Riders who go off the road on 26-inch wheels need a bicycle that stays steady on rough descents, takes wide tyres and can be repaired with ordinary spares. A bicycle assembler wants a rigid mountain bike frame set for them: frame, unsprung fork, steering bearing and crank bearing. The assembler adds everything else.

The maker is a cycle-frame works. It cannot taper or draw tube, and it stocks only plain metric sizes.

The set must accept:
- a 22.2 mm quill stem and a 25.4 x 300 mm seatpost that sinks 250 mm
- hubs 100 and 130 mm wide, on 9 and 10 mm axles
- headset spares of 1 inch x 24 tpi
- crank bearing spares for a 68 mm shell of 1.37 inch x 24 tpi, and square-taper cranks
- cantilever brakes on 8 mm studs, about 80 mm apart and 255 mm from the axle
- a front derailleur band of 28.0 mm
- M5 screws for carriers, and a bottle cage with holes 64 mm apart

It lives in mud, rain and road salt.

| Target | Value |
|---|---|
| Sets a year | 10,000 |
| Works cost of a set | 130 euros at most |
| Frame and fork, painted, without bearings | 4.2 kg at most |
| Rider and luggage | 100 kg: 1,000 N on saddle or crank spindle, no lasting bend |
| Push across the front axle | 1,500 N, no lasting bend |
| Repeated load at the front axle | +1,200/-600 N, 50,000 times |
| Full pull on each brake cable | 600 N, no lasting bend |
| Clearance round a tyre 54 mm wide, 335 mm in radius | 5 mm at least |
| Trail | 80 mm at least |
| Height of the top tube above ground | 850 mm at most |

---

**What the front wheel does to the frame**

The rider's weight is the mild case. The hard one is the front wheel hitting something: 1,500 N across an axle nearly 400 mm below the head tube. That load sizes the steerer, the crown and the blades. Its repeated form, +1,200/-600 N, sizes the joints behind the head tube. So I start at the front.

Trail comes first. With a wheel radius of 335 mm, a head angle of 67.2 degrees and an offset of 36.5 mm, it is (335 x cos 67.2 - 36.5) / sin 67.2 = 101 mm. I set the geometry out with the set standing on its fork ends and crank bearing, 3.3 degrees nose down, so the same head angle reads 70.5 there.

**Steel, and why plain tube**

Aluminium would save mass, but it wants fat tubes. The derailleur band and the seatpost already fix the seat tube at 28 outside and about 25.4 inside. I choose steel. Butted tube would put metal only at the joints, but the works can't make it and buying it for every tube works against the 130 euros. The main tubes are therefore plain metric stock: top 25 x 1.5, down 30 x 2, seat 28 x 1.3, head 33.7 x 2.3. This costs mass.

The grade is 42CrMo4, the nearest the shop can get to the usual cycle tube, 25CrMo4. It must be preheated for welding. I estimate 234 MPa in the down tube at 1,200 N, so 292 at 1,500 N. Structural steel S355 would have only 21 % in hand.

Fatigue sets the down tube's size. A 28 x 2 tube would see 253 MPa at 1,200 N, a range of 253 x 1.5 = 380 MPa. With the weld toes dressed smooth (class 112), its life would be 2,000,000 x (112/380)³ = 51,000 cycles, with almost nothing in hand. At 30 x 2 the section modulus rises from 992 to 1,155 mm³, but the stiffer tube also draws 69 % of the moment at the head instead of 64, the top tube taking the rest. That makes 253 x 992 / 1,155 x 69 / 64 = 234 MPa, a range of 351 and a life of 65,000 cycles, for 0.06 kg more. Left as welded (class 80), it is 24,000, so dressing is compulsory. A 1.5 mm wall would last only 41,000. A folded gusset under the down tube is welded along its cheeks only, so no bead crosses the tube at the gusset's tip.

Lugs are the other way to join the main tubes, but they need a casting for each angle. Coped and welded joints need only hole saws and a jig.

**The fork**

The stem needs a 22.25 bore inside a 25.4 steerer. If that bore ran right through, the section modulus would be 661 mm³. The moment is 1,500 x 388 = 582,000 N mm at the lower ball row, and 118/123 of it is left at the foot of the head tube: 558,000 / 661 = 844 MPa, beyond the 650 MPa I allow as yield. So the bore stops 90 mm down and narrows to 16.9. With the steerer held at the two ball rows, the worst place is then the bottom of the stem bore, at about 460 MPa.

Each blade brings 750 N x 349 mm = 262 N m to the crown. A single 5 mm plate, about 32 wide, would take that as twist: 262,000 x 5 / (32 x 5³ / 3) = 980 MPa. Two 5 mm plates, about 20 mm from centre to centre at the blades, take it as a pair of opposed forces instead. The steerer's turned end stands in the lower plate. That plate lies between the blades, its ends hollowed to fit their inner sides. The blades butt under the upper plate, and the joints get 5 mm brass fillets.

The blades taper from a 28 x 20 oval to 14 mm. The works can't taper tube, so a tube mill supplies them bent, domed and slotted. Nominal bending peaks 240 mm down the blade: 750 x 127 / 209 = 455 MPa.

**Getting a 54 mm tyre through the rear**

A straight 22.2 mm chainstay would run through the tyre: its inner side would lie 25.6 mm from the centre of the tyre's section, which has a radius of 27. The chainstays are therefore cranked outward and dented, and they too come from the mill. The dent is centred 130 mm along the stay. At 145 mm it would leave the tyre only about 3 mm when the axle sits 15 mm along its slots, and cranking the stays further out instead would take room from chainrings and cranks. They are brazed in sockets, so the weld at the crank shell lands on a 1.3 mm wall and not on the stay's 1.0.

The seatstays can stay plain, 14 x 1.2. They sit on the sides of the seat tube in 2 mm scallops and splay 6.2 degrees. Solid tips brazed into their feet do the work of a tapered end: they narrow to the dropout and lie flush with its inner face, on the chain's side.

**Brakes and cables**

The brake posts stand on folded bases, 80 mm apart behind and 82.5 in front, 253.5 mm from the axles. The rear housing stops on a folded yoke across the seatstays. The front one stops on a hanger clamped in the headset, which turns with the fork and so keeps the cable's length constant. Its wire passes 32 mm ahead of the steering axis, clear of the 50 mm adjustable race. Its far end turns down to carry a reflector.

**Bearings that a village shop can service**

Sealed cartridges would keep mud out better, but they cost more and leave the spares the brief names unused. Both bearings are cup and cone. Races, cups and spindle are 16MnCr5, case-hardened 0.5 mm deep, with ground tracks. The headset's lower cup and upper race are pressed 0.2 mm tight into the head tube, and the crown race 0.08 onto the fork. In the crank bearing, eleven 6.35 mm balls run on a pitch radius of 11.7 mm; twelve would need 12.3.

**Making 10,000 sets**

That volume pays for blanking and folding tools. Dropouts, fork ends, hangers, bases and guides are sheet or strip, with bend radii of about one thickness or more. Posts, bosses, ears and cable stops are cold-headed; posts and bosses are then drilled and tapped. Shell, head tube and steerer are turned. The bearing shoulders on the shell, the head tube and the fork's collar carry 0.3 mm to face off after joining. Besides blades and chainstays I buy balls, crank nuts and bottle screws.

**Order of assembly**

The main tubes are welded first, then the gusset. Sockets, chainstays, dropouts, seatstays and bridge follow, then the small brazed fittings. The fork is brazed separately. Both are aligned, faced, bored, tapped and painted, with seats and threads masked. The fixed cup, its balls and the spindle go in with the frame on its right side. The left row is bedded in grease on the spindle's cone until the adjustable cup shuts it in. Headset and fork come last, then the bottle screws.

**Check against the brief**

- Volume: the processes suit 10,000 sets.
- Cost: not costed, so not shown. Plain tube, blanked fittings and cup-and-cone bearings serve it, but the set must be priced against the 130 euros.
- Mass: missed. Frame and fork are 4.25 kg of bare steel, and brass and paint come on top. The whole set with bearings is 5.0 kg. A thicker fork will add more, and thinner tube would shorten the fatigue life. A question for the buyer: may frame and fork exceed 4.2 kg?
- 1,000 N on saddle or spindle: to be tested; I estimate no yielding: the seat tube sees about 180 of its allowed 650 MPa with a 300 mm post drawn right out (1,000 x 332 x cos 68.2 / 672), and the spindle 77 (1,000 x 34 / 441). The load is a 100 kg rider at rest, so the test load is 1,200 N.
- 1,500 N at the axle: to be tested. I estimate 510 MPa at the blades' crown fillets, where I allow 650, and 345 in the crown plates, whose S355 yields at 355. That is too close for an estimate, so the plates must be thicker for this load too.
- 50,000 cycles: missed at the fork, by my estimate. Its crown fillets see a range of 510 x 1.2 = 612 MPa, so 12,000 cycles if brass does no better than a dressed weld. Blade roots and crown plates must be thicker; how much has to be worked out, then tested. So must the lives of the steerer and the lower blades, whose 460 and 455 MPa make ranges of about 550. The down tube is to be tested; I estimate 65,000.
- 600 N brake pull: to be tested. A front hanger 4 mm thick would start to yield near 760 N, a margin of 1.27 where I like 1.5. It is therefore 5 mm thick and should hold 760 x (5/4)² = 1,190 N, a margin of 1.98. The rear yoke and post bases depend on sound brass at their feet, so every joint is looked over before painting, and samples from each batch get the full cable pull.
- Tyre clearance: met with the rear axle anywhere from the closed end of its slots, where the stays leave 6.1 mm, to 15 mm along them, where the bend in the chainstays leaves 5.2. Further forward it is missed, so the slots must be cut back until they can hold no axle there. In front, the blades leave 9.8 mm and the crown 12.
- Trail: met, 101 mm.
- Top tube height: met, 773 mm over the front cable loop.
- Fits: met as drawn, with bores of 22.25 for the stem and 25.5 x 250 for the post, hub gaps of 100 and 130, axle slots of 9.4 and 10.4, a 68 mm shell, M5 eyes and bottle bosses 64 mm apart.
- Mud, rain and road salt: not shown. The vents leave the tubes' insides open and bare, so they need rust-proofing wax, and the crank bearing a spray test.

Other weak spots remain. The fork's own fatigue life is unproven, and I have not checked braking and bump loads on the fork ends. Those must be worked out, and the ends thickened if they fall short. Grease and narrow gaps are the crank bearing's only seal. The dropouts have no derailleur hanger, so the gear needs a claw under the axle nut.

The model that follows doesn't have the thicker blade roots and crown plates, the shorter slots or the wax. Its release waits for:
- the fork
- the slots, the wax, the costing and the tests
- the buyer's answer on mass

design.py (build123d, millimetres) builds the pieces and their assembly, and ends with product, the parts list, where each made piece names the folder of its shop programs. Its other words: bodies: what moves as one, the first standing still; joins: how the copies of a body hold; joints: a tree, each at 0 in the pose drawn; holds_by: the pair that keeps a setting, or hand, or load; stops: copies that meet at the end of a range; order: each copy with the way it comes from, and how far; show: about six seconds of the product at work; stands: false if it is held, hung or bolted down; mounted: what a wall, door or bench holds; part_of: the larger machine; carries: the load of its use; yearly: how many are made in a year; spec: the ratings, loads, sizes and flows of such a product. Part 1 of 2:

FILE: design.py
"""Rigid steel mountain bike frame set: frame, fork, threaded headset and crank bearing."""
from math import asin, atan2, ceil, copysign, cos, degrees, pi, radians, sin, sqrt, tan

from build123d import *


HEAD_ANGLE, SEAT_ANGLE, CHAIN_ANGLE, STAY_ANGLE = 70.5, 71.5, 6.3, 130.5
FRONT_CENTRE, FRONT_AXLE_Z, FORK_LENGTH, FORK_OFFSET = 615, 12, 393.5, 36.5
REAR_AXLE = Vector(474, 0, 74)
FRONT_HUB, REAR_HUB, END_T = 100, 130, 5  # hub spacings; thickness of dropouts and fork ends
CUT_PLAY, PIN_PLAY, BRAZE_GAP = 0.4, 0.2, 0.2  # at cut edges and raw tube; at brazed pins and seats; under the crown plate
FACING = 0.3  # comes off each bearing shoulder once frame and fork are joined

HEAD_D, HEAD_WALL, HEAD_L, HEAD_CHAMFER = 33.7, 2.3, 113, 0.7
TOP_D, TOP_WALL, TOP_ON_HEAD, TOP_ON_SEAT = 25, 1.5, 80, 464
DOWN_D, DOWN_WALL, DOWN_ON_HEAD = 30, 2, 39.5
SEAT_D, SEAT_WALL, SEAT_L = 28, 1.3, 496  # takes the metric (French) 28.0 band of a front derailleur
SEAT_BORE, SEAT_BORE_L = 25.5, 250  # takes a 25.4 x 300 seatpost up to its head
SLIT_W, SLIT_L, VENT_D = 2, 26, 4
SHELL_D, SHELL_WALL, SHELL_W = 40, 3.5, 68
SOCKET_D, SOCKET_WALL, SOCKET_END = 25, 1.3, 31
STAY_D, STAY_WALL, STAY_ON_SEAT, STAY_SCALLOP, STAY_PAST = 14, 1.2, 458, 2, 8
STAY_GAP, TANG_L, SLOT_W = 44, 11, END_T + CUT_PLAY  # seatstay end to axle; slot in a blade's or chainstay's end
TIP_L, TIP_D, TIP_SPIGOT, TIP_OUT, FLUSH_L = 24, 10.6, 8, 4, 20
CAP_ANGLE, CAP_AT, CAP_T, CAP_TIP, FLUTE_D = 23, 3.5, 1, 14, 40
BRIDGE_D, BRIDGE_WALL, BRIDGE_AT = 12, 1, 152

# Chainstays and blades: seamless, swaged, bent, domed and slotted, as tube mills sell them to frame makers
CHAIN_D, CHAIN_Y, CHAIN_END = 22.2, 19.5, 428
CHAIN_PATH = [(SHELL_D / 2 + 0.3, CHAIN_Y), (97, CHAIN_Y, 60), (147, 40, 70), (CHAIN_END, (REAR_HUB + END_T) / 2)]
CHAIN_ROWS = [(0, CHAIN_D / 2, CHAIN_D / 2, 1), (160, CHAIN_D / 2, CHAIN_D / 2, 1), (395, 6.5, 6.5, 1.2)]  # run, half width, half height, wall
DENT_AT, DENT_L, DENT_DEPTH = 130, 75, 6  # room for the tyre
BLADE_Y, BLADE_STRAIGHT, BLADE_R, BLADE_BEND, BLADE_TOE = 45.5, 293.5, 160, 27, 62
BLADE_ROWS = [(0, 14.2, 10, 2), (55, 14.2, 10, 2), (240, 8.3, 7.2, 1.4), (345, 7, 6.5, 1.2)]
NOSE_L, NOSE_DROP = 7, 2.6  # domed tips
CROWN_T, CROWN_W, CROWN_L, CROWN_DROP, COLLAR_STRIP = 5, 32, 116, 4, 4
BRACE_TOP, PILOT_D = -42, 22  # the steerer's end stands in the brace
CROWN_HOLE, RACE_RAMP = 27, 0.6  # in crown plate and collar; the steerer's step lies in the crown race's chamfer

# Fittings
POST_D, POST_L, POST_NECK_D, POST_NECK_L, POST_PIN_D = 7.96, 16.5, 10, 5.5, 5.8  # cantilever brake post, M6; its stud is kept free of paint
POST_FROM_AXLE, POST_INSET, SPRING_AT = 253.5, 6.5, 8.3  # for 559 rims
BASE_T, BASE_H, BASE_L = 2, 11.5, 18
EAR_D, EAR_BORE, EAR_L, EAR_ON_SEAT, EAR_BACK = 14, 8 + CUT_PLAY, 10, 489, 18.5  # for the assembler's 8 mm sleeve bolt, M6 at 8 N m
STOP_D, STOP_L, HOUSING_D, WIRE_D = 8, 12, 6, 2.5  # for 5 mm cable housing in its 5.7 ferrule
YOKE_AT, YOKE_H, YOKE_ANGLE, YOKE_WEB, YOKE_FOOT, YOKE_T = 57, 30.5, 55, 6, 18, 3
LOOP_T, LOOP_R, LOOPS_AT = 0.8, 2.7, (150, 296.5, 443)
# Gear cables: housing to the upper guide, bare wire to the lower one, and housing round the shell, to the
# front derailleur's own stop and to the chainstay's first stop; bare wire to its second, and housing to the rear derailleur
GUIDE_T, GUIDE_L, GUIDE_H, GUIDES_AT = 1.2, 18, 7.2, (120, 479)
CHAIN_STOPS_AT, CHAIN_STOP_LEAN = (80, 356), (15, 0)  # the first leans away from the tyre
BOSS_D, BOSS_FLANGE, BOSS_L, BOSSES_AT = 8, 0.8, 8, (345, 345 + 64)  # bottle cage pitch
STAND_T, STAND_AT = 2, 88
GUSSET_T, GUSSET_W, GUSSET_L, GUSSET_TILT, GUSSET_LAND = 1.2, 16, 47, 8, 3
DROPOUT_EYE, FORK_EYES, EYE_THREAD, FORK_HOLE, FORK_HOLE_D = (-12, 30.5), ((4.5, 21), (21, 5.5)), 5, (11, 10.5), 3

# Headset: 1 inch x 24 tpi, cups 30.2 in a 30.0 bore, crown race bore 26.4, stem 22.2
PITCH = 25.4 / 24
CUP_TIGHT, RACE_TIGHT = 0.2, 0.08
PLAY = 0.04  # at each ball; the fitter sets it to nothing
STEERER_D, STEERER_TUBE, STEERER_WALL, STEM_D, STEM_DRILL, STEM_DEPTH = 25.4, 26.9, 5, 22.25, 22, 90
CUP_SEAT, CUP_DEPTH, CUP_BORE, RACE_SEAT, RACE_BOTTOM = 30, 9, 26.6, 26.4, -14
HEAD_BALL, HEAD_BALLS, HEAD_TRACK, HEAD_PITCH_R, HEAD_ROW = 3.97, 20, 2.2, 17.5, 5.2
NECK, ADJUSTER_TOP, WASHER_T, HANGER_T, NUT_H, NUT_AF = 11.5, 16, 2, 5, 12, 30
KEY_W, KEY_DEPTH, THREAD_L, NUT_THREAD, STEERER_TOP = 3, 0.9, 32, 7.5, HEAD_L + 31
HANGER_ARM, HANGER_SWEEP, HANGER_R, HANGER_FLAT, HANGER_LEG = 40, 20, 50, 12, 31
HANGER_HOLE, HANGER_SEAT, HANGER_SLOT_W, HANGER_SLOT_L = 32, 2.5, 2, 8
LOWER_CUP_D, LOWER_CUP_H, CROWN_RACE_D, UPPER_RACE_D, ADJUSTER_D, ADJUSTER_FOOT, NUT_D = 46, 10, 38, 40, 50, 3.6, 32.6
STEER_LOCK = 160.95  # there is no stop: the fork turns until the hanger meets the top tube

# Crank bearing: ISO 6696, 1.37 inch x 24 tpi (left hand on the right side), JIS square tapers, studs M10 x 1.25
SHELL_THREAD, SHELL_THREAD_L, RING_D, RING_T = 34.8, 14, 45, 4
CRANK_BALL, CRANK_BALLS, CRANK_TRACK, CRANK_PITCH_R, CRANK_ROW = 6.35, 11, 3.4, 11.7, 30.3
SHAFT_D, SPINDLE_ENDS = 16.5, (-60, 64)
SQUARE, SQUARE_L, SQUARE_TAPER, RUN_OUT = 12.7, 19, 2, 6.5  # ISO 6695 asks for 18 of true flat
STUD_D, STUD_PITCH, STUD_L = 10, 1.25, 12
CUP_L, CUP_HOLE, CUP_FACE, CUP_FLATS, PIN_HOLE_R = 12, 17.4, 4.5, 36, 13
NOTCH_W, NOTCH_DEPTH = 5, 2.5


def toward(angle):
    """Unit vector in the frame's plane, so many degrees up from +x."""
    return Vector(cos(radians(angle)), 0, sin(radians(angle)))


def axis(place, x, y, z):
    """A direction of a place in the axes that it stands in."""
    return (place * Pos(x, y, z)).position - place.position


def line(a, b):
    """Place (x along it), length and slope of a line in the frame's plane."""
    slope = degrees(atan2((b - a).Z, (b - a).X))
    return Pos(a) * Rot(0, -slope, 0), (b - a).length, slope


# Places that follow from the geometry
CRANK, FRONT_AXLE = Vector(0, 0, RING_D / 2), Vector(-FRONT_CENTRE, 0, FRONT_AXLE_Z)
HEAD_FOOT = FRONT_AXLE + toward(HEAD_ANGLE) * FORK_LENGTH + toward(HEAD_ANGLE - 90) * FORK_OFFSET
HEAD, SHELL = Pos(HEAD_FOOT) * Rot(0, 90 - HEAD_ANGLE, 0), Pos(CRANK) * Rot(-90, 0, 0)
SEAT, CHAIN = Pos(CRANK) * Rot(0, -SEAT_ANGLE, 0), Pos(CRANK) * Rot(0, -CHAIN_ANGLE, 0)
TOP, TOP_L, TOP_SLOPE = line(HEAD_FOOT + toward(HEAD_ANGLE) * TOP_ON_HEAD, CRANK + toward(SEAT_ANGLE) * TOP_ON_SEAT)
DOWN, DOWN_L, DOWN_SLOPE = line(HEAD_FOOT + toward(HEAD_ANGLE) * DOWN_ON_HEAD, CRANK)
STAY_FOOT = REAR_AXLE + toward(STAY_ANGLE) * STAY_GAP
STAYS, STAY_RUN, STAY_SLOPE = line(CRANK + toward(SEAT_ANGLE) * STAY_ON_SEAT, STAY_FOOT)
STAY_Y = (SEAT_D + STAY_D) / 2 - STAY_SCALLOP
STAY_SPLAY = degrees(atan2(REAR_HUB / 2 + TIP_OUT - STAY_Y, STAY_RUN))
STAY_L = STAY_RUN / cos(radians(STAY_SPLAY))
CROWN_TOP, CROWN_SEAT = RACE_BOTTOM - COLLAR_STRIP + FACING, CROWN_HOLE - PIN_PLAY
BLADE_TOP = CROWN_TOP - CROWN_DROP - CROWN_T - BRAZE_GAP
BLADE_PATH = [(0, 0), (BLADE_STRAIGHT, 0, BLADE_R), (BLADE_STRAIGHT + BLADE_TOE * cos(radians(BLADE_BEND)), BLADE_TOE * sin(radians(BLADE_BEND)))]
BLADE_SPLAY = degrees(asin(((FRONT_HUB + END_T) / 2 - BLADE_Y) / BLADE_PATH[-1][0]))
FLIP, Y = Rot(180, 0, 0), Vector(0, 1, 0)
HAND = {1: Location(), -1: FLIP}


def stay_y(x):
    return STAY_Y + x * tan(radians(STAY_SPLAY))


def stay(side):
    return STAYS * Pos(0, side * STAY_Y, 0) * Rot(0, 0, side * STAY_SPLAY)


def blade(side):
    """x runs down the blade, y forward, z to the right."""
    return HEAD * Pos(0, side * BLADE_Y, BLADE_TOP) * Rot(side * BLADE_SPLAY, 0, 0) * Location(Plane((0, 0, 0), (0, 0, -1), Y))


def polyline(corners, close=False):
    """Lines through corners (x, y) or (x, y, radius)."""
    radii = [c[2] if len(c) > 2 else 0 for c in corners]
    with BuildLine() as lines:
        if any(radii):
            FilletPolyline([c[:2] for c in corners], radius=radii if close else radii[1:-1], close=close)
        else:
            Polyline(corners, close=close)
    return lines.wire()


def outline(corners):
    face = Face(polyline(corners, close=True))
    return face if face.normal_at().Z > 0 else -face


def mirrored(half):
    """A whole outline from its half on the side of +y."""
    return half + [(c[0], -c[1], *c[2:]) for c in reversed(half)]


def turned(profile):
    with BuildPart() as part:
        with BuildSketch(Plane.XZ):
            add(outline(profile))
        revolve(axis=Axis.Z)
    return part.part


def drill(holes):
    """Cuts holes (mouth, direction, diameter, depth) in the part being built."""
    for mouth, way, d, depth in holes:
        add(Solid.make_cylinder(d / 2, depth, Plane(mouth, z_dir=way)), mode=Mode.SUBTRACT)


def cope(centre, axis, d):
    """The hole-saw cut that fits a tube's end to another tube."""
    return Vector(centre) - axis * 25, axis, ceil(2 * d) / 2, 50


def tube(d, wall, start, end, holes):
    with BuildPart() as part:
        with BuildSketch(Plane.YZ.offset(start)):
            Circle(d / 2)
            Circle(d / 2 - wall, mode=Mode.SUBTRACT)
        extrude(amount=end - start)
        drill(holes)
    return part.part


# ---- Frame tubes: diameter, wall, sawn from, to, copes and holes

TOP_TUBE = TOP_D, TOP_WALL, 8, TOP_L - 3, [cope((0, 0, 0), toward(HEAD_ANGLE - TOP_SLOPE), HEAD_D), cope((TOP_L, 0, 0), toward(SEAT_ANGLE - TOP_SLOPE), SEAT_D)]
DOWN_TUBE = DOWN_D, DOWN_WALL, 6, DOWN_L - 13, [
    cope((0, 0, 0), toward(HEAD_ANGLE - DOWN_SLOPE), HEAD_D), cope((DOWN_L, 0, 0), Y, SHELL_D), cope((DOWN_L, 0, 0), toward(SEAT_ANGLE - DOWN_SLOPE), SEAT_D),
    *[((x, 0, DOWN_D / 2), (0, 0, -1), BOSS_D + PIN_PLAY, 6) for x in BOSSES_AT]]
SEAT_TUBE = SEAT_D, SEAT_WALL, 13, SEAT_L, [
    cope((0, 0, 0), Y, SHELL_D), ((SEAT_L - SLIT_L, 0, -SEAT_D / 2), (0, 0, 1), VENT_D, 4), ((TOP_ON_SEAT - 5, 0, SEAT_D / 2), (0, 0, -1), VENT_D, 4)]
SOCKET = SOCKET_D, SOCKET_WALL, 14, SOCKET_END, [cope((0, 0, 0), Y, SHELL_D)]
BRIDGE_HALF = stay_y(BRIDGE_AT)
BRIDGE = BRIDGE_D, BRIDGE_WALL, 3 - BRIDGE_HALF, BRIDGE_HALF - 3, [
    *[cope((s * BRIDGE_HALF, 0, 0), toward(90 - s * STAY_SPLAY), STAY_D) for s in (1, -1)], ((0, -BRIDGE_D / 2, 0), Y, 5.5, BRIDGE_D)]
CAP = Pos(CAP_AT, 0, 0) * Rot(0, 0, CAP_ANGLE) * Rot(-90, 0, 0)

HEAD_END = [(HEAD_D / 2 - HEAD_WALL, CUP_DEPTH + 1), (CUP_SEAT / 2, CUP_DEPTH + 1), (CUP_SEAT / 2, HEAD_CHAMFER), (CUP_SEAT / 2 + HEAD_CHAMFER, 0), (HEAD_D / 2, 0)]
HEAD_TUBE = HEAD_END + [(r, HEAD_L - z) for r, z in reversed(HEAD_END)]
HEAD_VENTS = [((HEAD_D / 2, 0, z), (-1, 0, 0), VENT_D, 5) for z in (DOWN_ON_HEAD - 6, TOP_ON_HEAD + 6)]
SHELL_RELIEF = SHELL_W / 2 - SHELL_THREAD_L
SHELL_END = [(SHELL_D / 2 - SHELL_WALL, SHELL_RELIEF - 3), (SHELL_THREAD / 2 + 0.2, SHELL_RELIEF - 3), (SHELL_THREAD / 2 + 0.2, SHELL_RELIEF),
             (SHELL_THREAD / 2, SHELL_RELIEF), (SHELL_THREAD / 2, SHELL_W / 2), (SHELL_D / 2, SHELL_W / 2)]
SHELL_TUBE = SHELL_END + [(r, -z) for r, z in reversed(SHELL_END)]
SHELL_VENTS = [(way * (SHELL_D / 2) + Vector(0, 0, z), -way, d, 9)  # into the four tubes, and a drain below
               for angle, z, d in ((SEAT_ANGLE, 0, 10), (180 + DOWN_SLOPE, 0, 10), (CHAIN_ANGLE, 13, VENT_D), (CHAIN_ANGLE, -13, VENT_D), (-90, 0, VENT_D))
               for way in [Vector(1, 0, 0).rotate(Axis.Z, -angle)]]


def make_head_tube():
    with BuildPart() as part:
        add(turned(HEAD_TUBE))
        drill(HEAD_VENTS)
    return part.part


def make_top_tube():
    return tube(*TOP_TUBE)


def make_down_tube():
    return tube(*DOWN_TUBE)


def make_seat_tube():
    with BuildPart() as part:
        add(tube(*SEAT_TUBE))
        drill([((SEAT_L, 0, 0), (-1, 0, 0), SEAT_BORE, SEAT_BORE_L)])
        with Locations((SEAT_L, 0, -SEAT_D / 2)):
            Box(2 * SLIT_L, SLIT_W, 6, mode=Mode.SUBTRACT)
    return part.part


def make_shell():
    with BuildPart() as part:
        add(turned(SHELL_TUBE))
        drill(SHELL_VENTS)
    return part.part


def make_socket():
    return tube(*SOCKET)


def make_bridge():
    return tube(*BRIDGE)


def seatstay(side):
    """A flute for the cap, scallops that seat it on seat tube and top tube, and a vent near its foot."""
    own, end = (stay(side) * HAND[side]).inverse(), STAY_L - TIP_L
    cuts = (CAP * Pos(0, 0, FLUTE_D / 2), FLUTE_D), (own * SEAT * Pos(STAY_ON_SEAT, 0, 0), SEAT_D), (own * TOP * Pos(TOP_L - 25, 0, 0), TOP_D)
    vent = (end - TIP_SPIGOT - 3, -STAY_D / 2, 0), Y, 3, 3
    return STAY_D, STAY_WALL, -STAY_PAST, end, [*(cope(place.position, axis(place, 1, 0, 0), d) for place, d in cuts), vent]


def make_right_seatstay():
    return tube(*seatstay(1))


def make_left_seatstay():
    return tube(*seatstay(-1))


# ---- Swaged tubes

def between(rows, run):
    """Half width, half height and wall at a run along the path."""
    a, b = next(((a, b) for a, b in zip(rows, rows[1:]) if run <= b[0]), rows[-2:])
    share = min((run - a[0]) / (b[0] - a[0]), 1)
    return [u + (v - u) * share for u, v in zip(a[1:], b[1:])]


def station(path, run):
    """The place on a path, x along it."""
    way = path % (run / path.length)
    return Pos(path @ (run / path.length)) * Rot(0, 0, degrees(atan2(way.Y, way.X)))


def oval(a, b, dent):
    """An ellipse across x, hollowed on the side of -y."""
    turns = [2 * pi * k / 24 for k in range(24)]
    points = [(0, a * cos(t) + dent * max(-cos(t), 0) ** 7, b * sin(t)) for t in turns]
    return Wire([Edge.make_spline(points, periodic=True, parameters=list(range(25)))])


def swaged(corners, rows, dent=0, count=36):
    """A tube along a path, open at its root and domed at its tip."""
    path = polyline(corners)
    body = path.length - NOSE_L

    def section(run, hollow):
        a, b, wall = between(rows, run)
        less = NOSE_DROP * (max(run - body, 0) / NOSE_L) ** 2 + wall * hollow
        return station(path, run) * oval(a - less, b - less, dent * cos(pi * min(abs(run - DENT_AT) / DENT_L, 0.5)) ** 2)

    with BuildPart() as part:
        for runs in ([body * k / count for k in range(count + 1)], [body + NOSE_L * k / 2 for k in range(3)]):
            outside, inside = (Solid.make_loft([section(run, hollow) for run in runs]) for hollow in (0, 1))
            add(outside - inside)
    return part.part


def make_chainstay():
    with BuildPart() as part:
        add(swaged(CHAIN_PATH, CHAIN_ROWS, DENT_DEPTH))
        with Locations(CHAIN_PATH[-1]):
            Box(2 * TANG_L, SLOT_W, 30, mode=Mode.SUBTRACT)
        drill([(Vector(CHAIN_PATH[-1]) - (1.5 * TANG_L, 10), Y, 3, 7)])  # vent and drain
    return part.part


def make_blade():
    tip = Pos(BLADE_PATH[-1]) * Rot(0, 0, BLADE_BEND)
    with BuildPart() as part:
        add(swaged(BLADE_PATH, BLADE_ROWS))
        with Locations(tip):
            Box(2 * TANG_L, 30, SLOT_W, mode=Mode.SUBTRACT)
        drill([((tip * Pos(-2 * TANG_L, 0, 7)).position, (0, 0, -1), 3, 5)])  # vent and drain
    return part.part


# ---- Stampings: flat pattern, thickness, and folds (heading, start, angle, inner radius)

def k_factor(radius, t):
    return 0.38 if radius <= t else 0.43 if radius <= 3 * t else 0.5


def allowance(angle, radius, t):
    return radians(angle) * (radius + k_factor(radius, t) * t)


def both_ways(web, angle, radius):
    return [(90, web / 2, angle, radius), (-90, web / 2, angle, radius)]


def stamped(flat, t, folds=()):
    """The flat pattern given its thickness, with each flange folded up."""
    with BuildPart() as part:
        extrude(flat, t, dir=(0, 0, 1))
        for heading, start, angle, radius in folds:
            turn, end = Rot(0, 0, heading), start + allowance(angle, radius, t)
            beyond = turn.inverse() * part.part & Solid.make_box(200, 200, 200, Plane((start, -100, -100)))
            flange = beyond.solids().sort_by_distance((start, 0, 0))[0]
            hinge = Axis((start, 0, t + radius), (0, -1, 0))
            add(turn * flange, mode=Mode.SUBTRACT)
            add(turn * Solid.revolve(flange.faces().sort_by(Axis.X)[0], angle, hinge))
            add(turn * (Pos(start - end, 0, 0) * flange.split(Plane.YZ.offset(end))).rotate(hinge, angle))
    return part.part


def rise(r, y):
    """How far a tube's surface has fallen away at y beside its crest."""
    return r - sqrt(r ** 2 - y ** 2)


def tang(tip, angle, width):
    """The two corners of a tang that lies in a slotted tube's end."""
    way, across = toward(angle), toward(angle + 90)
    return [(p.X, p.Z, 2) for p in (tip + way * (TANG_L - 0.3) + across * (s * width / 2) for s in (-1, 1))]


def dropout():
    """About the rear axle; the slot takes a 10 mm axle, and the gear hangs on a claw under its nut."""
    stay_tang = tang(STAY_FOOT - REAR_AXLE, 180 + STAY_SLOPE, (STAY_D + TIP_D) / 2)
    chain_tang = tang(CRANK + toward(CHAIN_ANGLE) * CHAIN_END - REAR_AXLE, 180 + CHAIN_ANGLE, 2 * CHAIN_ROWS[-1][2])
    with BuildSketch() as flat:
        add(outline([(-21, -16.5, 2), (-12, -24.5, 7), (18, -10.5, 18), (15, 13, 12), (-10, 21, 10), *stay_tang, (-37, 32, 8), (-37.5, 3, 17), *chain_tang, (-26, -8.3, 6), (-10, -4)]))
        with Locations(DROPOUT_EYE):
            Circle(6.3)
            with Locations(Rot(0, 0, 50) * Pos(-4, 0)):
                Rectangle(8, 12.6)
        with Locations(Rot(0, 0, 28) * Pos(-20, 0)):
            SlotCenterToCenter(40, 10 + CUT_PLAY, mode=Mode.SUBTRACT)
        add(outline([(-27.5, 27, 2.2), (-9.5, 11.3, 2.2), (-34.5, -2.5, 2.5)]), mode=Mode.SUBTRACT)
    return flat.sketch, END_T

def fork_end():
    """About the front axle; the slot takes a 9 mm axle."""
    tip = (blade(1) * Pos(BLADE_PATH[-1])).position - FRONT_AXLE
    with BuildSketch() as flat:
        Circle(14)
        add(outline([*tang(tip, HEAD_ANGLE - BLADE_BEND, 13.6), (-3, 7), (7, -3)]))
        for x, y in FORK_EYES:
            with Locations((x, y), (x * 0.4 + 5.5, y * 0.4 + 5)):
                Circle(5.8)
        with Locations((0, -10)):
            SlotCenterToCenter(20, 9 + CUT_PLAY, rotation=90, mode=Mode.SUBTRACT)
        split(bisect_by=Plane.XZ.offset(FRONT_AXLE_Z), keep=Keep.BOTTOM)
    return flat.sketch, END_T


def crown_plan(length=CROWN_L, corner=9):
    x, y = CROWN_W / 2, length / 2
    return outline([(x - 1, y, corner), (x + 2, 0, 200), (x - 1, -y, corner), (1 - x, -y, corner), (-x - 2, 0, 200), (1 - x, y, corner)])

def crown_arch(depth, reach):
    """The crown plate's line seen from the front, so deep under its top."""
    inner, outer, radius = 18.5, 33.5, 14
    shift = depth * tan(atan2(CROWN_DROP, outer - inner) / 2)
    half = [(reach, -CROWN_DROP - depth), (outer - shift, -CROWN_DROP - depth, radius + depth), (inner - shift, -depth, radius - depth)]
    return half + [(-c[0], *c[1:]) for c in reversed(half)]


def collar(t=COLLAR_STRIP - FACING):
    with BuildSketch() as flat:
        Circle(17.6)
        Circle(CROWN_HOLE / 2, mode=Mode.SUBTRACT)
    return flat.sketch, t


def crown_brace():
    blade_y = BLADE_Y + (BLADE_TOP - BRACE_TOP) * tan(radians(BLADE_SPLAY))
    with BuildSketch() as flat:
        add(crown_plan(2 * BLADE_Y - 8, 1.5))
        with Locations((0, blade_y), (0, -blade_y)):
            Ellipse(*(v + 0.05 for v in BLADE_ROWS[0][1:3]), mode=Mode.SUBTRACT)
        Circle((PILOT_D + PIN_PLAY) / 2, mode=Mode.SUBTRACT)
    return flat.sketch, CROWN_T


GUSSET = Pos(HEAD_D / 2, 0, GUSSET_LAND) * Rot(0, GUSSET_TILT, 0)


def gusset():
    """A trough, welded along its cheeks only: no bead runs across the down tube at its tip."""
    web, inside = GUSSET_W - 4 * GUSSET_T, GUSSET_W / 2 - GUSSET_T
    edge = web / 2 + allowance(90, GUSSET_T, GUSSET_T) - 2 * GUSSET_T  # where a height of 0 would lie in the flat
    seam = (HEAD * GUSSET).inverse() * DOWN * Pos(0, 0, rise(DOWN_D / 2, inside) - DOWN_D / 2)
    a, b = seam.position, (seam * Pos(1, 0, 0)).position
    top = lambda x: edge + a.Z + (x - a.X) * (b.Z - a.Z) / (b.X - a.X)
    front = lambda y: -rise(HEAD_D / 2, inside) - (y - edge) * tan(radians(GUSSET_TILT))
    with BuildSketch() as flat:
        add(outline(mirrored([(GUSSET_L, top(GUSSET_L), 0.6), (front(top(-3)), top(-3), 3), (front(edge + 5), edge + 5, 2), (0, edge + 2.6)])))
        with Locations(Pos(10, edge + 7.5) * Rot(0, 0, -6), Pos(10, -edge - 7.5) * Rot(0, 0, 6)):
            SlotOverall(16, 4.5, mode=Mode.SUBTRACT)
    return flat.sketch, GUSSET_T, both_ways(web, 90, GUSSET_T)


def cap_plan():
    """Follows the rim of the stay's flute; the tip stops short of the top tube."""
    r, slant = STAY_D / 2, radians(CAP_ANGLE)
    rim = [(r * cos(t) / sin(slant) if cos(t) > 0 else CAP_TIP * cos(t), r * sin(t)) for t in (2 * pi * k / 16 for k in range(16))]
    with BuildSketch() as flat:
        with BuildLine():
            Spline([(x - rise(FLUTE_D / 2, y) / tan(slant), y) for x, y in rim], periodic=True)
        make_face()
    return flat.sketch


def post_base():
    """The post stands at the origin, and the tube runs along y beside it; two saddled legs and an outer cheek."""
    web, r, bend = BASE_L - 4 * BASE_T, STAY_D / 2, allowance(90, BASE_T, BASE_T)
    root, cheek = web / 2 + bend, POST_INSET + r - 2 * BASE_T
    crest = root + BASE_H - 2 * BASE_T
    reach = cheek + bend + BASE_H - 2 * BASE_T + rise(r, r - BASE_T)
    with BuildSketch() as flat:
        add(outline(mirrored([(reach, BASE_L / 2, 0.8), (cheek + bend, BASE_L / 2, 0.8), (cheek + bend, web / 2), (cheek, web / 2), (cheek, root), (cheek + 1.2, root, 0.5),
                              (cheek + 1.2, crest + 2.6), (-0.5, crest + 2.6, 1), (-11.5, root + 1, 1)])))
        with Locations((POST_INSET, crest + r), (POST_INSET, -crest - r)):
            Circle(r, mode=Mode.SUBTRACT)
        with Locations((-SPRING_AT, 0)):
            Circle(1.2, mode=Mode.SUBTRACT)  # for the brake's spring
    return flat.sketch, BASE_T, both_ways(web, 90, BASE_T) + [(0, cheek, 90, BASE_T)]


def rear_hanger():
    a, root = radians(YOKE_ANGLE), YOKE_WEB / 2 + allowance(YOKE_ANGLE, YOKE_T, YOKE_T)
    foot = lambda x: root + (stay_y(YOKE_AT + x) - YOKE_WEB / 2) * cos(a) + (YOKE_H - 2 * YOKE_T) * sin(a) - STAY_D / 2
    half = [(5, root + 1), *[(x, foot(x), 1) for x in (YOKE_FOOT / 2, -YOKE_FOOT / 2)], (-5, root + 1)]
    return outline(mirrored(half)), YOKE_T, both_ways(YOKE_WEB, YOKE_ANGLE, YOKE_T)


def cable_loop():
    web = 2.4
    tip = web / 2 + allowance(170, LOOP_R, LOOP_T) + 0.5
    return outline(mirrored([(7.5, web / 2, 0.8), (4.2, web / 2), (4.2, tip, 0.4), (-4.2, tip, 0.4), (-4.2, web / 2), (-7.5, web / 2, 0.8)])), LOOP_T, both_ways(web, 170, LOOP_R)


GUIDE_W, GUIDE_WALL = 2 * (HOUSING_D + GUIDE_T), 2 * GUIDE_T
GUIDE_HOLES = [((GUIDE_WALL, s * HOUSING_D / 2, GUIDE_T + HOUSING_D / 2), (-1, 0, 0), WIRE_D, GUIDE_WALL) for s in (1, -1)]


def cable_guide():
    """A channel that holds two housings side by side, and an end wall that stops them and passes their wires."""
    web, bend = GUIDE_W - 4 * GUIDE_T, allowance(90, GUIDE_T, GUIDE_T)
    root, crest = web / 2 + bend, bend + GUIDE_H - 2 * GUIDE_T
    tip = web / 2 + crest + rise(DOWN_D / 2, HOUSING_D)
    with BuildSketch() as flat:
        add(outline(mirrored([(crest + 2, GUIDE_W / 2, 0.6), (bend, GUIDE_W / 2, 0.6), (bend, web / 2), (0, web / 2), (0, root), (0.8, root, 0.3), (0.8, tip, 0.6),
                              (-GUIDE_L + 1, tip, 0.6), (-GUIDE_L + 6.5, root + 0.2)])))
        with Locations((crest + DOWN_D / 2, 0)):
            Circle(DOWN_D / 2, mode=Mode.SUBTRACT)
    return flat.sketch, GUIDE_T, both_ways(web, 90, GUIDE_T) + [(0, 0, 90, GUIDE_T)]


def stand_plate():
    web = 27
    with BuildSketch() as flat:
        RectangleRounded(2 * CHAIN_Y + 10, web + 2 * allowance(90, STAND_T, STAND_T) + 14, 2)
        Circle(5.5, mode=Mode.SUBTRACT)  # for a kickstand's M10 bolt
    return flat.sketch, STAND_T, both_ways(web, 90, STAND_T)


def keyed_washer():
    """Its tab lies in the steerer's keyway, so that the locknut drags neither hanger nor race round."""
    with BuildSketch() as flat:
        Circle(16.5)
        Circle(STEERER_D / 2 + 0.15, mode=Mode.SUBTRACT)
        with Locations((0, STEERER_D / 2 - KEY_DEPTH + 2.15)):
            RectangleRounded(KEY_W - 0.3, 4, 0.5)
    return flat.sketch, WASHER_T


HANGER_TOP = Pos(0, -HANGER_ARM, -HANGER_R - HANGER_T) * Rot(HANGER_SWEEP, 0, 0) * Pos(0, -HANGER_FLAT / 2, HANGER_R + HANGER_T) * Rot(0, 180, 0)  # from the top of its eye
HANGER_EYE = HANGER_FLAT / 2 + allowance(HANGER_SWEEP, HANGER_R, HANGER_T) + HANGER_ARM


def front_hanger():
    root = -HANGER_FLAT / 2 - allowance(90, HANGER_T, HANGER_T)
    with BuildSketch() as flat:
        with Locations((0, (HANGER_EYE + root - HANGER_LEG) / 2)):
            SlotOverall(HANGER_EYE - root + HANGER_LEG, 20, rotation=90)
        with Locations((0, HANGER_EYE)):
            Circle(18)
        fillet(flat.vertices().sort_by_distance((0, HANGER_EYE - 18))[:2], 12)
        with Locations((0, HANGER_EYE)):
            Circle((STEERER_D + CUT_PLAY) / 2, mode=Mode.SUBTRACT)
        with Locations((0, root - HANGER_LEG + 10)):
            Circle(3.2, mode=Mode.SUBTRACT)  # for a reflector
    return flat.sketch, HANGER_T, [(-90, HANGER_FLAT / 2, 90, HANGER_T), (90, HANGER_FLAT / 2, HANGER_SWEEP, HANGER_R)]


def eyes(centres, d=EYE_THREAD):
    return [((x, y, END_T), (0, 0, -1), d, END_T) for x, y in centres]


def make_dropout():
    with BuildPart() as part:
        add(stamped(*dropout()))
        drill(eyes([DROPOUT_EYE]))
    return part.part


def make_fork_end():
    with BuildPart() as part:
        add(stamped(*fork_end()))
        drill(eyes(FORK_EYES) + eyes([FORK_HOLE], FORK_HOLE_D))
    return part.part


def make_crown_plate():
    with BuildPart() as part:
        with BuildSketch(Plane.YZ):
            add(outline(crown_arch(0, CROWN_L) + crown_arch(CROWN_T, CROWN_L)[::-1]))
        extrude(amount=CROWN_W, both=True)
        extrude(crown_plan(), 20, both=True, mode=Mode.INTERSECT)
        Hole(CROWN_HOLE / 2)
    return part.part


def make_collar():
    return stamped(*collar())


def make_crown_brace():
    return stamped(*crown_brace())


def make_gusset():
    return stamped(*gusset())


def make_stay_cap():
    with BuildPart() as part:
        with BuildSketch(Plane.YZ):
            with Locations((0, FLUTE_D / 2)):
                Circle(FLUTE_D / 2)
                Circle(FLUTE_D / 2 - CAP_T, mode=Mode.SUBTRACT)
        extrude(amount=2 * STAY_D, both=True)
        extrude(cap_plan(), STAY_D / 2, both=True, mode=Mode.INTERSECT)
    return part.part


POST_SEAT = (0, 0, 0), (0, 0, 1), POST_PIN_D + PIN_PLAY, 2 * BASE_T


def make_post_base():
    with BuildPart() as part:
        add(stamped(*post_base()))
        drill([POST_SEAT])
    return part.part


def make_rear_hanger():
    return stamped(*rear_hanger())


def make_cable_loop():
    return stamped(*cable_loop())


def make_cable_guide():
    with BuildPart() as part:
        add(stamped(*cable_guide()))
        drill(GUIDE_HOLES)
    return part.part


def make_stand_plate():
    return stamped(*stand_plate())


def make_keyed_washer():
    return stamped(*keyed_washer())


def make_front_hanger():
    """The brake's housing ends in the seat, and its wire goes on through the keyhole."""
    with BuildPart() as part:
        add(stamped(*front_hanger()))
        seat = HANGER_TOP.inverse() * Pos(0, -HANGER_HOLE)
        with Locations(seat):
            CounterBoreHole(WIRE_D / 2, HOUSING_D / 2, HANGER_SEAT, HANGER_T)
        with BuildSketch(Plane(seat)):
            with Locations((0, HANGER_SLOT_L / 2)):
                SlotCenterToCenter(HANGER_SLOT_L, HANGER_SLOT_W, rotation=90)
        extrude(amount=-HANGER_T, mode=Mode.SUBTRACT)
    return part.part


# ---- Small round fittings: profiles (radius, z, corner radius)

POST_TOP = POST_NECK_L + POST_L
POST = [(0, -BASE_T), (POST_PIN_D / 2, -BASE_T), (POST_PIN_D / 2, 0), (POST_NECK_D / 2, 0), (POST_NECK_D / 2, POST_NECK_L, 0.3), (POST_D / 2, POST_NECK_L), (POST_D / 2, POST_TOP, 0.3), (0, POST_TOP)]
POST_THREAD_L, POST_HOLE_L = 14, 17
BOSS = [(0, -BOSS_L), (BOSS_D / 2, -BOSS_L, 0.3), (BOSS_D / 2, 0), (5, 0), (5, BOSS_FLANGE, 0.3), (0, BOSS_FLANGE)]
STOP = [(0, 0), (STOP_D / 2, 0, 1.2), (STOP_D / 2, STOP_L, 0.8), (HOUSING_D / 2, STOP_L), (HOUSING_D / 2, 1.5), (0, 1.5)]
SPIGOT_R = (STAY_D - PIN_PLAY) / 2 - STAY_WALL
TIP = [(0, -TIP_SPIGOT), (SPIGOT_R, -TIP_SPIGOT, 0.5), (SPIGOT_R, 0), (STAY_D / 2, 0), (TIP_D / 2, TIP_L, 5), (0, TIP_L)]
TIP_END, TIP_SEAT = Pos(0, 0, TIP_L) * Rot(0, -STAY_SPLAY, 0), END_T - TIP_OUT + 0.1  # z runs along the dropout, x outward
EAR_REACH = EAR_BACK - SEAT_D / 2 + rise(SEAT_D / 2, SLIT_W / 2 + EAR_L - 0.5)
EAR_COPE = cope((EAR_BACK, 0, -SLIT_W / 2), Y, SEAT_D)


def make_brake_post():
    with BuildPart() as part:
        add(turned(POST))
        drill([((0, 0, POST_TOP), (0, 0, -1), 6, POST_THREAD_L), ((0, 0, POST_TOP), (0, 0, -1), 5, POST_HOLE_L)])
    return part.part


def make_bottle_boss():
    with BuildPart() as part:
        add(turned(BOSS))
        Hole(EYE_THREAD / 2)
    return part.part


def make_cable_stop():
    with BuildPart() as part:
        add(turned(STOP))
        Hole(WIRE_D / 2)
    return part.part


def make_stay_tip():
    """Notched for the dropout's tang, and flush with its inner face, so that the chain reaches the smallest sprocket."""
    with BuildPart() as part:
        add(turned(TIP))
        with BuildSketch(Plane(TIP_END * Rot(90, 0, 0))):
            add(outline([(TIP_SEAT, 2), (TIP_SEAT, -TANG_L), (-TIP_OUT, -TANG_L), (-TIP_OUT, -FLUSH_L, 4), (-STAY_D, -FLUSH_L), (-STAY_D, 2)]))
        extrude(amount=STAY_D, both=True, mode=Mode.SUBTRACT)
    return part.part


def ear():
    """An eye on a neck, whose saddle wraps the seat tube."""
    with BuildSketch() as flat:
        Circle(EAR_D / 2)
        Rectangle(EAR_REACH, EAR_D, align=(Align.MIN, Align.CENTER))
    return flat.face()


def make_binder_ear():
    with BuildPart() as part:
        extrude(ear(), EAR_L)
        Hole(EAR_BORE / 2)
        drill([EAR_COPE])
    return part.part


# ---- Bearings: a track is a rounded corner that a ball meets at 45 degrees; stock is left for grinding

def track(pitch_r, z, ball, radius, out, up, stock):
    reach = radius - (radius - ball / 2 - PLAY) / sqrt(2) - stock
    return pitch_r + out * reach, z + up * reach, radius - stock


def head_track(z, out, up, stock=0):
    return track(HEAD_PITCH_R, z, HEAD_BALL, HEAD_TRACK, out, up, stock)


def crank_track(z, out, up, stock=0):
    return track(CRANK_PITCH_R, z, CRANK_BALL, CRANK_TRACK, out, up, stock)


def spigot(way, stock):
    r = (CUP_SEAT + CUP_TIGHT) / 2 + stock
    return [(CUP_BORE / 2, way * CUP_DEPTH), (r - stock - 0.5, way * CUP_DEPTH), (r, way * (CUP_DEPTH - 1.2)), (r, 0, 0.6)]


def lower_cup(stock=0):
    r, z, radius = head_track(-HEAD_ROW, 1, 1, stock)
    return [*spigot(1, stock), (LOWER_CUP_D / 2 - 4, 0), (LOWER_CUP_D / 2, -2.5, 3), (LOWER_CUP_D / 2, -LOWER_CUP_H, 2), (r, -LOWER_CUP_H), (r, z, radius), (CUP_BORE / 2, z)]


def crown_race(stock=0):
    r, z, radius = head_track(-HEAD_ROW, -1, -1, stock)
    bore = RACE_SEAT / 2 - stock
    return [(bore, 1 - HEAD_ROW), (r, 1 - HEAD_ROW), (r, z, radius), (CROWN_RACE_D / 2, z), (CROWN_RACE_D / 2, RACE_BOTTOM, 1.5), (RACE_SEAT / 2 + 0.6, RACE_BOTTOM), (bore, RACE_BOTTOM + 0.8)]


def upper_race(stock=0):
    r, z, radius = head_track(HEAD_ROW, -1, -1, stock)
    return [*spigot(-1, stock), (UPPER_RACE_D / 2, 0, 1), (UPPER_RACE_D / 2, z), (r, z, radius), (r, HEAD_ROW + 1.2), (CUP_BORE / 2, HEAD_ROW + 1.2)]


def adjustable_race(stock=0):
    r, z, radius = head_track(HEAD_ROW, 1, 1, stock)
    return [(STEERER_D / 2, ADJUSTER_TOP), (NUT_D / 2, ADJUSTER_TOP), (NUT_D / 2, NECK, 0.5), (ADJUSTER_D / 2, NECK, 3.5), (ADJUSTER_D / 2, ADJUSTER_FOOT, 2.5),
            (r, ADJUSTER_FOOT), (r, z, radius), (STEERER_D / 2, z)]


LOCKNUT = [(STEM_D / 2 + 0.2, NUT_H), (NUT_AF / 2 - 0.2, NUT_H, 1), (NUT_AF / 2 - 0.2, NUT_H - 3), (NUT_D / 2, NUT_H - 4), (NUT_D / 2, 0), (STEERER_D / 2, 0),
           (STEERER_D / 2, NUT_THREAD), (STEERER_D / 2 + 0.2, NUT_THREAD), (STEERER_D / 2 + 0.2, NUT_H - 1.5), (STEM_D / 2 + 0.2, NUT_H - 1.5)]
STEM_END, BUTT_R, STEERER_FOOT = STEERER_TOP - STEM_DEPTH, STEERER_TUBE / 2 - STEERER_WALL, BRACE_TOP - CROWN_T
STEERER = [(STEM_D / 2, STEERER_TOP), (STEERER_D / 2 - 0.8, STEERER_TOP), (STEERER_D / 2, STEERER_TOP - 0.8), (STEERER_D / 2, 0, 20), ((RACE_SEAT + RACE_TIGHT) / 2, -5),
           ((RACE_SEAT + RACE_TIGHT) / 2, RACE_BOTTOM + RACE_RAMP), (CROWN_SEAT / 2, RACE_BOTTOM), (CROWN_SEAT / 2, BRACE_TOP), (PILOT_D / 2, BRACE_TOP), (PILOT_D / 2, STEERER_FOOT),
           (BUTT_R, STEERER_FOOT), (BUTT_R, STEM_END - 0.6 - 0.6 * (STEM_DRILL / 2 - BUTT_R)), (STEM_DRILL / 2, STEM_END - 0.6), (STEM_DRILL / 2, STEM_END), (STEM_D / 2, STEM_END)]


def crank_cup(stock=0):
    """What both cups share, from the spindle's hole to the thread's start; z = 0 is the shell's face."""
    r, z, radius = crank_track(CRANK_ROW - SHELL_W / 2, 1, 1, stock)
    return [(CUP_HOLE / 2, CUP_FACE), (CUP_HOLE / 2, z), (r, z, radius), (r, -CUP_L), (SHELL_THREAD / 2 - 0.9, -CUP_L), (SHELL_THREAD / 2, 0.9 - CUP_L)]


def adjustable_cup(stock=0):
    return [*crank_cup(stock), (SHELL_THREAD / 2, CUP_FACE - 0.9), (SHELL_THREAD / 2 - 0.9, CUP_FACE)]


def undercut(d, pitch, shoulder, way):
    """The relief between a thread, which lies on the side of way, and its shoulder."""
    root = d / 2 - 0.75 * pitch
    return [(d / 2, shoulder + way * 2.8 * pitch), (root, shoulder + way * 1.7 * pitch, 0.6), (root, shoulder, 0.6), (d / 2 + 1, shoulder)]


def fixed_cup(stock=0):
    return [*crank_cup(stock), *undercut(SHELL_THREAD, PITCH, 0, -1)[:-1], (RING_D / 2, 0), (RING_D / 2, CUP_FACE, 1)]


def spindle_end(length, stock=0):
    """From the stud's tip to the back of the cone."""
    r, z, radius = crank_track(CRANK_ROW, -1, -1, stock)
    tip, collar = length + STUD_L, CRANK_PITCH_R + 0.3
    return [(0, tip), (STUD_D / 2 - 1, tip), (STUD_D / 2, tip - 1), *undercut(STUD_D, STUD_PITCH, length, 1)[:-1], (SHAFT_D / 2, length), (SHAFT_D / 2, CRANK_ROW + 2.5),
            (r, CRANK_ROW + 2), (r, z, radius), (collar, z), (collar, CRANK_ROW - 6), (SHAFT_D / 2, CRANK_ROW - 14, 10)]


def spindle(stock=0):
    left, right = SPINDLE_ENDS
    return spindle_end(right, stock) + [(c[0], -c[1], *c[2:]) for c in reversed(spindle_end(-left, stock))]

def square_flat(end, away=0):
    """The line of one flat (radius, z) at the spindle's end, or of a path so far away from it."""
    run = SQUARE_L + RUN_OUT - away
    r, root = SQUARE / 2 + away + run * tan(radians(SQUARE_TAPER)), end - copysign(run, end)
    return [(SQUARE / 2 + away, end), (r, root, RUN_OUT - away), (r + 9, root)]


def flats(bottom, top):
    """Eight spanner flats on the part being built."""
    side = outline([(NUT_AF / 2, bottom, 0.5), (NUT_AF, bottom), (NUT_AF, top + 1), (NUT_AF / 2, top + 1)])
    with PolarLocations(0, 8):
        add(Solid.extrude(Plane.XZ.offset(-8) * side, (0, -16, 0)), mode=Mode.SUBTRACT)


def make_steerer():
    with BuildPart() as part:
        add(turned(STEERER))
        with BuildSketch(Plane.YZ.offset(STEERER_D / 2 - KEY_DEPTH)):
            with Locations((0, STEERER_TOP)):
                SlotCenterToCenter(THREAD_L, KEY_W, rotation=90)
        extrude(amount=2, mode=Mode.SUBTRACT)
    return part.part


def make_crown_race():
    return turned(crown_race())


def make_lower_cup():
    return turned(lower_cup())


def make_upper_race():
    return turned(upper_race())


def make_adjustable_race():
    with BuildPart() as part:
        add(turned(adjustable_race()))
        flats(NECK, ADJUSTER_TOP)
    return part.part


def make_locknut():
    with BuildPart() as part:
        add(turned(LOCKNUT))
        flats(-1, NUT_H)
    return part.part

def make_spindle():
    with BuildPart() as part:
        add(turned(spindle()))
        for end in SPINDLE_ENDS:
            waste = Plane.XZ.offset(-10) * outline([*square_flat(end), (SHAFT_D, end)])
            with PolarLocations(0, 4):
                add(Solid.extrude(waste, (0, -20, 0)), mode=Mode.SUBTRACT)
    return part.part


PIN_HOLES = [((s * PIN_HOLE_R, 0, CUP_FACE), (0, 0, -1), 2.8, 2.5) for s in (1, -1)]  # for a pin spanner


def make_adjustable_cup():
    with BuildPart() as part:
        add(turned(adjustable_cup()))
        drill(PIN_HOLES)
    return part.part


def make_fixed_cup():
    with BuildPart() as part:
        add(turned(fixed_cup()))
        Box(CUP_FLATS, 2 * RING_D, 4 * CUP_L, mode=Mode.INTERSECT)
    return part.part


def lockring(bore=SHELL_THREAD):
    with BuildSketch() as flat:
        Circle(RING_D / 2)
        Circle(bore / 2, mode=Mode.SUBTRACT)
        with PolarLocations(RING_D / 2, 3, start_angle=20):
            RectangleRounded(2 * NOTCH_DEPTH, NOTCH_W, 1, mode=Mode.SUBTRACT)
    return flat.sketch, RING_T


def make_lockring():
    return stamped(*lockring())


# ---- Bought parts

def make_crank_ball():
    with BuildPart() as part:
        Sphere(CRANK_BALL / 2)
    return part.part


def make_ball_ring():
    with BuildPart() as part:
        Torus(HEAD_PITCH_R, 0.7)  # the cage
        with PolarLocations(HEAD_PITCH_R, HEAD_BALLS):
            Sphere(HEAD_BALL / 2)
    return part.part


def make_crank_nut():
    with BuildPart() as part:
        with BuildSketch():
            RegularPolygon(7, 6, major_radius=False, rotation=30)
        extrude(amount=9)
        Cylinder(9, 2, align=(Align.CENTER, Align.CENTER, Align.MIN))
        Hole(STUD_D / 2)
    return part.part


def make_bottle_screw():
    with BuildPart() as part:
        add(turned([(0, -8), (2.5, -8), (2.5, 0), (4.75, 0), (4.75, 3.7, 2.2), (0, 3.7)]))
        with Locations((0, 0, 3.7)):
            Box(4.4, 1, 4, mode=Mode.SUBTRACT)
            Box(1, 4.4, 4, mode=Mode.SUBTRACT)
    return part.part


def ring(radius, count, z):
    return [Rot(0, 0, 360 * k / count) * Pos(radius, 0, z) for k in range(count)]


def chain_stop(run, lean, way):
    """On the right chainstay; the housing comes from the side of way."""
    top = Pos(-way * STOP_L / 2, 0, between(CHAIN_ROWS, run)[1] + STOP_D / 2 + 0.08)
    return CHAIN * station(polyline(CHAIN_PATH), run) * Rot(-lean, 0, 0) * top * Rot(0, 90 * way, 0)


def front_base(side):
    run = FORK_LENGTH + BLADE_TOP - POST_FROM_AXLE
    taper = degrees(atan2(between(BLADE_ROWS, run)[0] - between(BLADE_ROWS, run + 1)[0], 1))
    return blade(side) * Pos(run, between(BLADE_ROWS, run)[0], 0) * Rot(0, 0, -taper) * Rot(-90, 0, 0) * Rot(0, 0, -90 * side) * Pos(-POST_INSET, 0, BASE_H) * FLIP


def rear_base(side):
    return stay(side) * Pos(STAY_L + STAY_GAP - POST_FROM_AXLE, 0, STAY_D / 2) * Rot(0, 0, 90 * side) * Pos(-POST_INSET, 0, BASE_H) * FLIP


if __name__ == "__main__":
    sides, upright = (1, -1), Rot(90, 0, 0)
    bases = [place(s) for place in (rear_base, front_base) for s in sides]
    bosses = [DOWN * Pos(x, 0, DOWN_D / 2) for x in BOSSES_AT]
    head_top, left_face = HEAD * Pos(0, 0, HEAD_L), SHELL * FLIP * Pos(0, 0, SHELL_W / 2)
    stack = head_top * Pos(0, 0, ADJUSTER_TOP) * Rot(0, 0, -90)
    chainstay, fork_blade, base, post, loop, stop = make_chainstay(), make_blade(), make_post_base(), make_brake_post(), make_cable_loop(), make_cable_stop()
    ball_ring, crank_ball = make_ball_ring(), make_crank_ball()
    assembly = Compound(children=[
        SHELL * make_shell(),  # Shell-1
        SEAT * make_seat_tube(),  # Seat tube-1
        DOWN * make_down_tube(),  # Down tube-1
        TOP * make_top_tube(),  # Top tube-1
        HEAD * make_head_tube(),  # Head tube-1
        HEAD * GUSSET * make_gusset(),  # Gusset-1
        *[CHAIN * Pos(0, s * CHAIN_Y, 0) * make_socket() for s in sides],  # Socket
        *[CHAIN * HAND[s] * chainstay for s in sides],  # Chainstay
        CHAIN * Pos(STAND_AT, 0, -CHAIN_D / 2) * Rot(180, 0, 90) * make_stand_plate(),  # Stand plate-1
        *[Pos(REAR_AXLE + Y * (s * (REAR_HUB + END_T) / 2 + END_T / 2)) * upright * make_dropout() for s in sides],  # Dropout
        stay(1) * make_right_seatstay(),  # Right seatstay-1
        stay(-1) * FLIP * make_left_seatstay(),  # Left seatstay-1
        *[stay(s) * HAND[s] * Location(Plane((STAY_L - TIP_L, 0, 0), Y, (1, 0, 0))) * make_stay_tip() for s in sides],  # Stay tip
        *[stay(s) * HAND[s] * CAP * make_stay_cap() for s in sides],  # Stay cap
        STAYS * Pos(BRIDGE_AT, 0, 0) * Location(Plane((0, 0, 0), Y, (1, 0, 0))) * make_bridge(),  # Bridge-1
        *[SEAT * Pos(EAR_ON_SEAT, s * SLIT_W / 2, -EAR_BACK) * Location(Plane((0, 0, 0), (0, 0, 1), Y * s)) * make_binder_ear() for s in sides],  # Binder ear
        STAYS * Pos(YOKE_AT, 0, YOKE_H) * FLIP * make_rear_hanger(),  # Rear hanger-1
        STAYS * Pos(YOKE_AT + STOP_L / 2, 0, YOKE_H + STOP_D / 2) * Rot(0, -90, 0) * stop,  # Cable stop-1
        *[chain_stop(*place) * stop for place in zip(CHAIN_STOPS_AT, CHAIN_STOP_LEAN, (-1, 1))],  # Cable stop
        *[TOP * Pos(x, 0, TOP_D / 2) * loop for x in LOOPS_AT],  # Cable loop
        *[DOWN * Pos(x, 0, -DOWN_D / 2 - GUIDE_H) * Rot(0, 0, turn) * make_cable_guide() for x, turn in zip(GUIDES_AT, (0, 180))],  # Cable guide
        *[place * make_bottle_boss() for place in bosses],  # Bottle boss
        *[place * Pos(0, 0, BOSS_FLANGE) * make_bottle_screw() for place in bosses],  # Bottle screw
        *[place * base for place in bases],  # Post base
        *[place * FLIP * post for place in bases],  # Brake post
        HEAD * make_steerer(),  # Steerer-1
        HEAD * Pos(0, 0, CROWN_TOP) * make_crown_plate(),  # Crown plate-1
        HEAD * Pos(0, 0, STEERER_FOOT) * make_crown_brace(),  # Crown brace-1
        HEAD * Pos(0, 0, CROWN_TOP) * make_collar(),  # Collar-1
        *[blade(s) * fork_blade for s in sides],  # Blade
        *[Pos(FRONT_AXLE + Y * (s * (FRONT_HUB + END_T) / 2 + END_T / 2)) * upright * make_fork_end() for s in sides],  # Fork end
        HEAD * make_crown_race(),  # Crown race-1
        HEAD * make_lower_cup(),  # Lower cup-1
        head_top * make_upper_race(),  # Upper race-1
        *[HEAD * Pos(0, 0, z) * ball_ring for z in (-HEAD_ROW, HEAD_L + HEAD_ROW)],  # Ball ring
        head_top * make_adjustable_race(),  # Adjustable race-1
        stack * Pos(0, 0, HANGER_T) * HANGER_TOP * make_front_hanger(),  # Front hanger-1
        stack * Pos(0, 0, HANGER_T) * make_keyed_washer(),  # Keyed washer-1
        stack * Pos(0, 0, WASHER_T + HANGER_T) * make_locknut(),  # Locknut-1
        SHELL * Pos(0, 0, SHELL_W / 2) * make_fixed_cup(),  # Fixed cup-1
        *[SHELL * place * crank_ball for s in sides for place in ring(CRANK_PITCH_R, CRANK_BALLS, s * CRANK_ROW)],  # Crank ball
        SHELL * make_spindle(),  # Spindle-1
        left_face * make_adjustable_cup(),  # Adjustable cup-1
        left_face * make_lockring(),  # Lockring-1
        *[SHELL * Pos(0, 0, z) * HAND[s] * make_crank_nut() for z, s in zip(SPINDLE_ENDS, (-1, 1))],  # Crank nut
    ])


def copies(name, *numbers):
    return [f"{name}-{n}" for n in numbers]


def made(names, material, finish):
    return {n: {"folder": n.lower().replace(" ", "_"), "material": material, "finish": finish} for n in names}


def thread(male, d, pitch, start, end, left=False):
    return {"male": male, "d": d, "pitch": pitch, "left": left, "from": [0, 0, start], "to": [0, 0, end]}


def put(names, way, travel=30):
    return {"put": [names] if isinstance(names, str) else names, "from": list(way), "travel": travel}


PAINT, STEEL = "#57544d paint", "structural steel S355"
CHROMOLY = "alloy steel 42CrMo4"  # the nearest grade to cycle tube's 25CrMo4
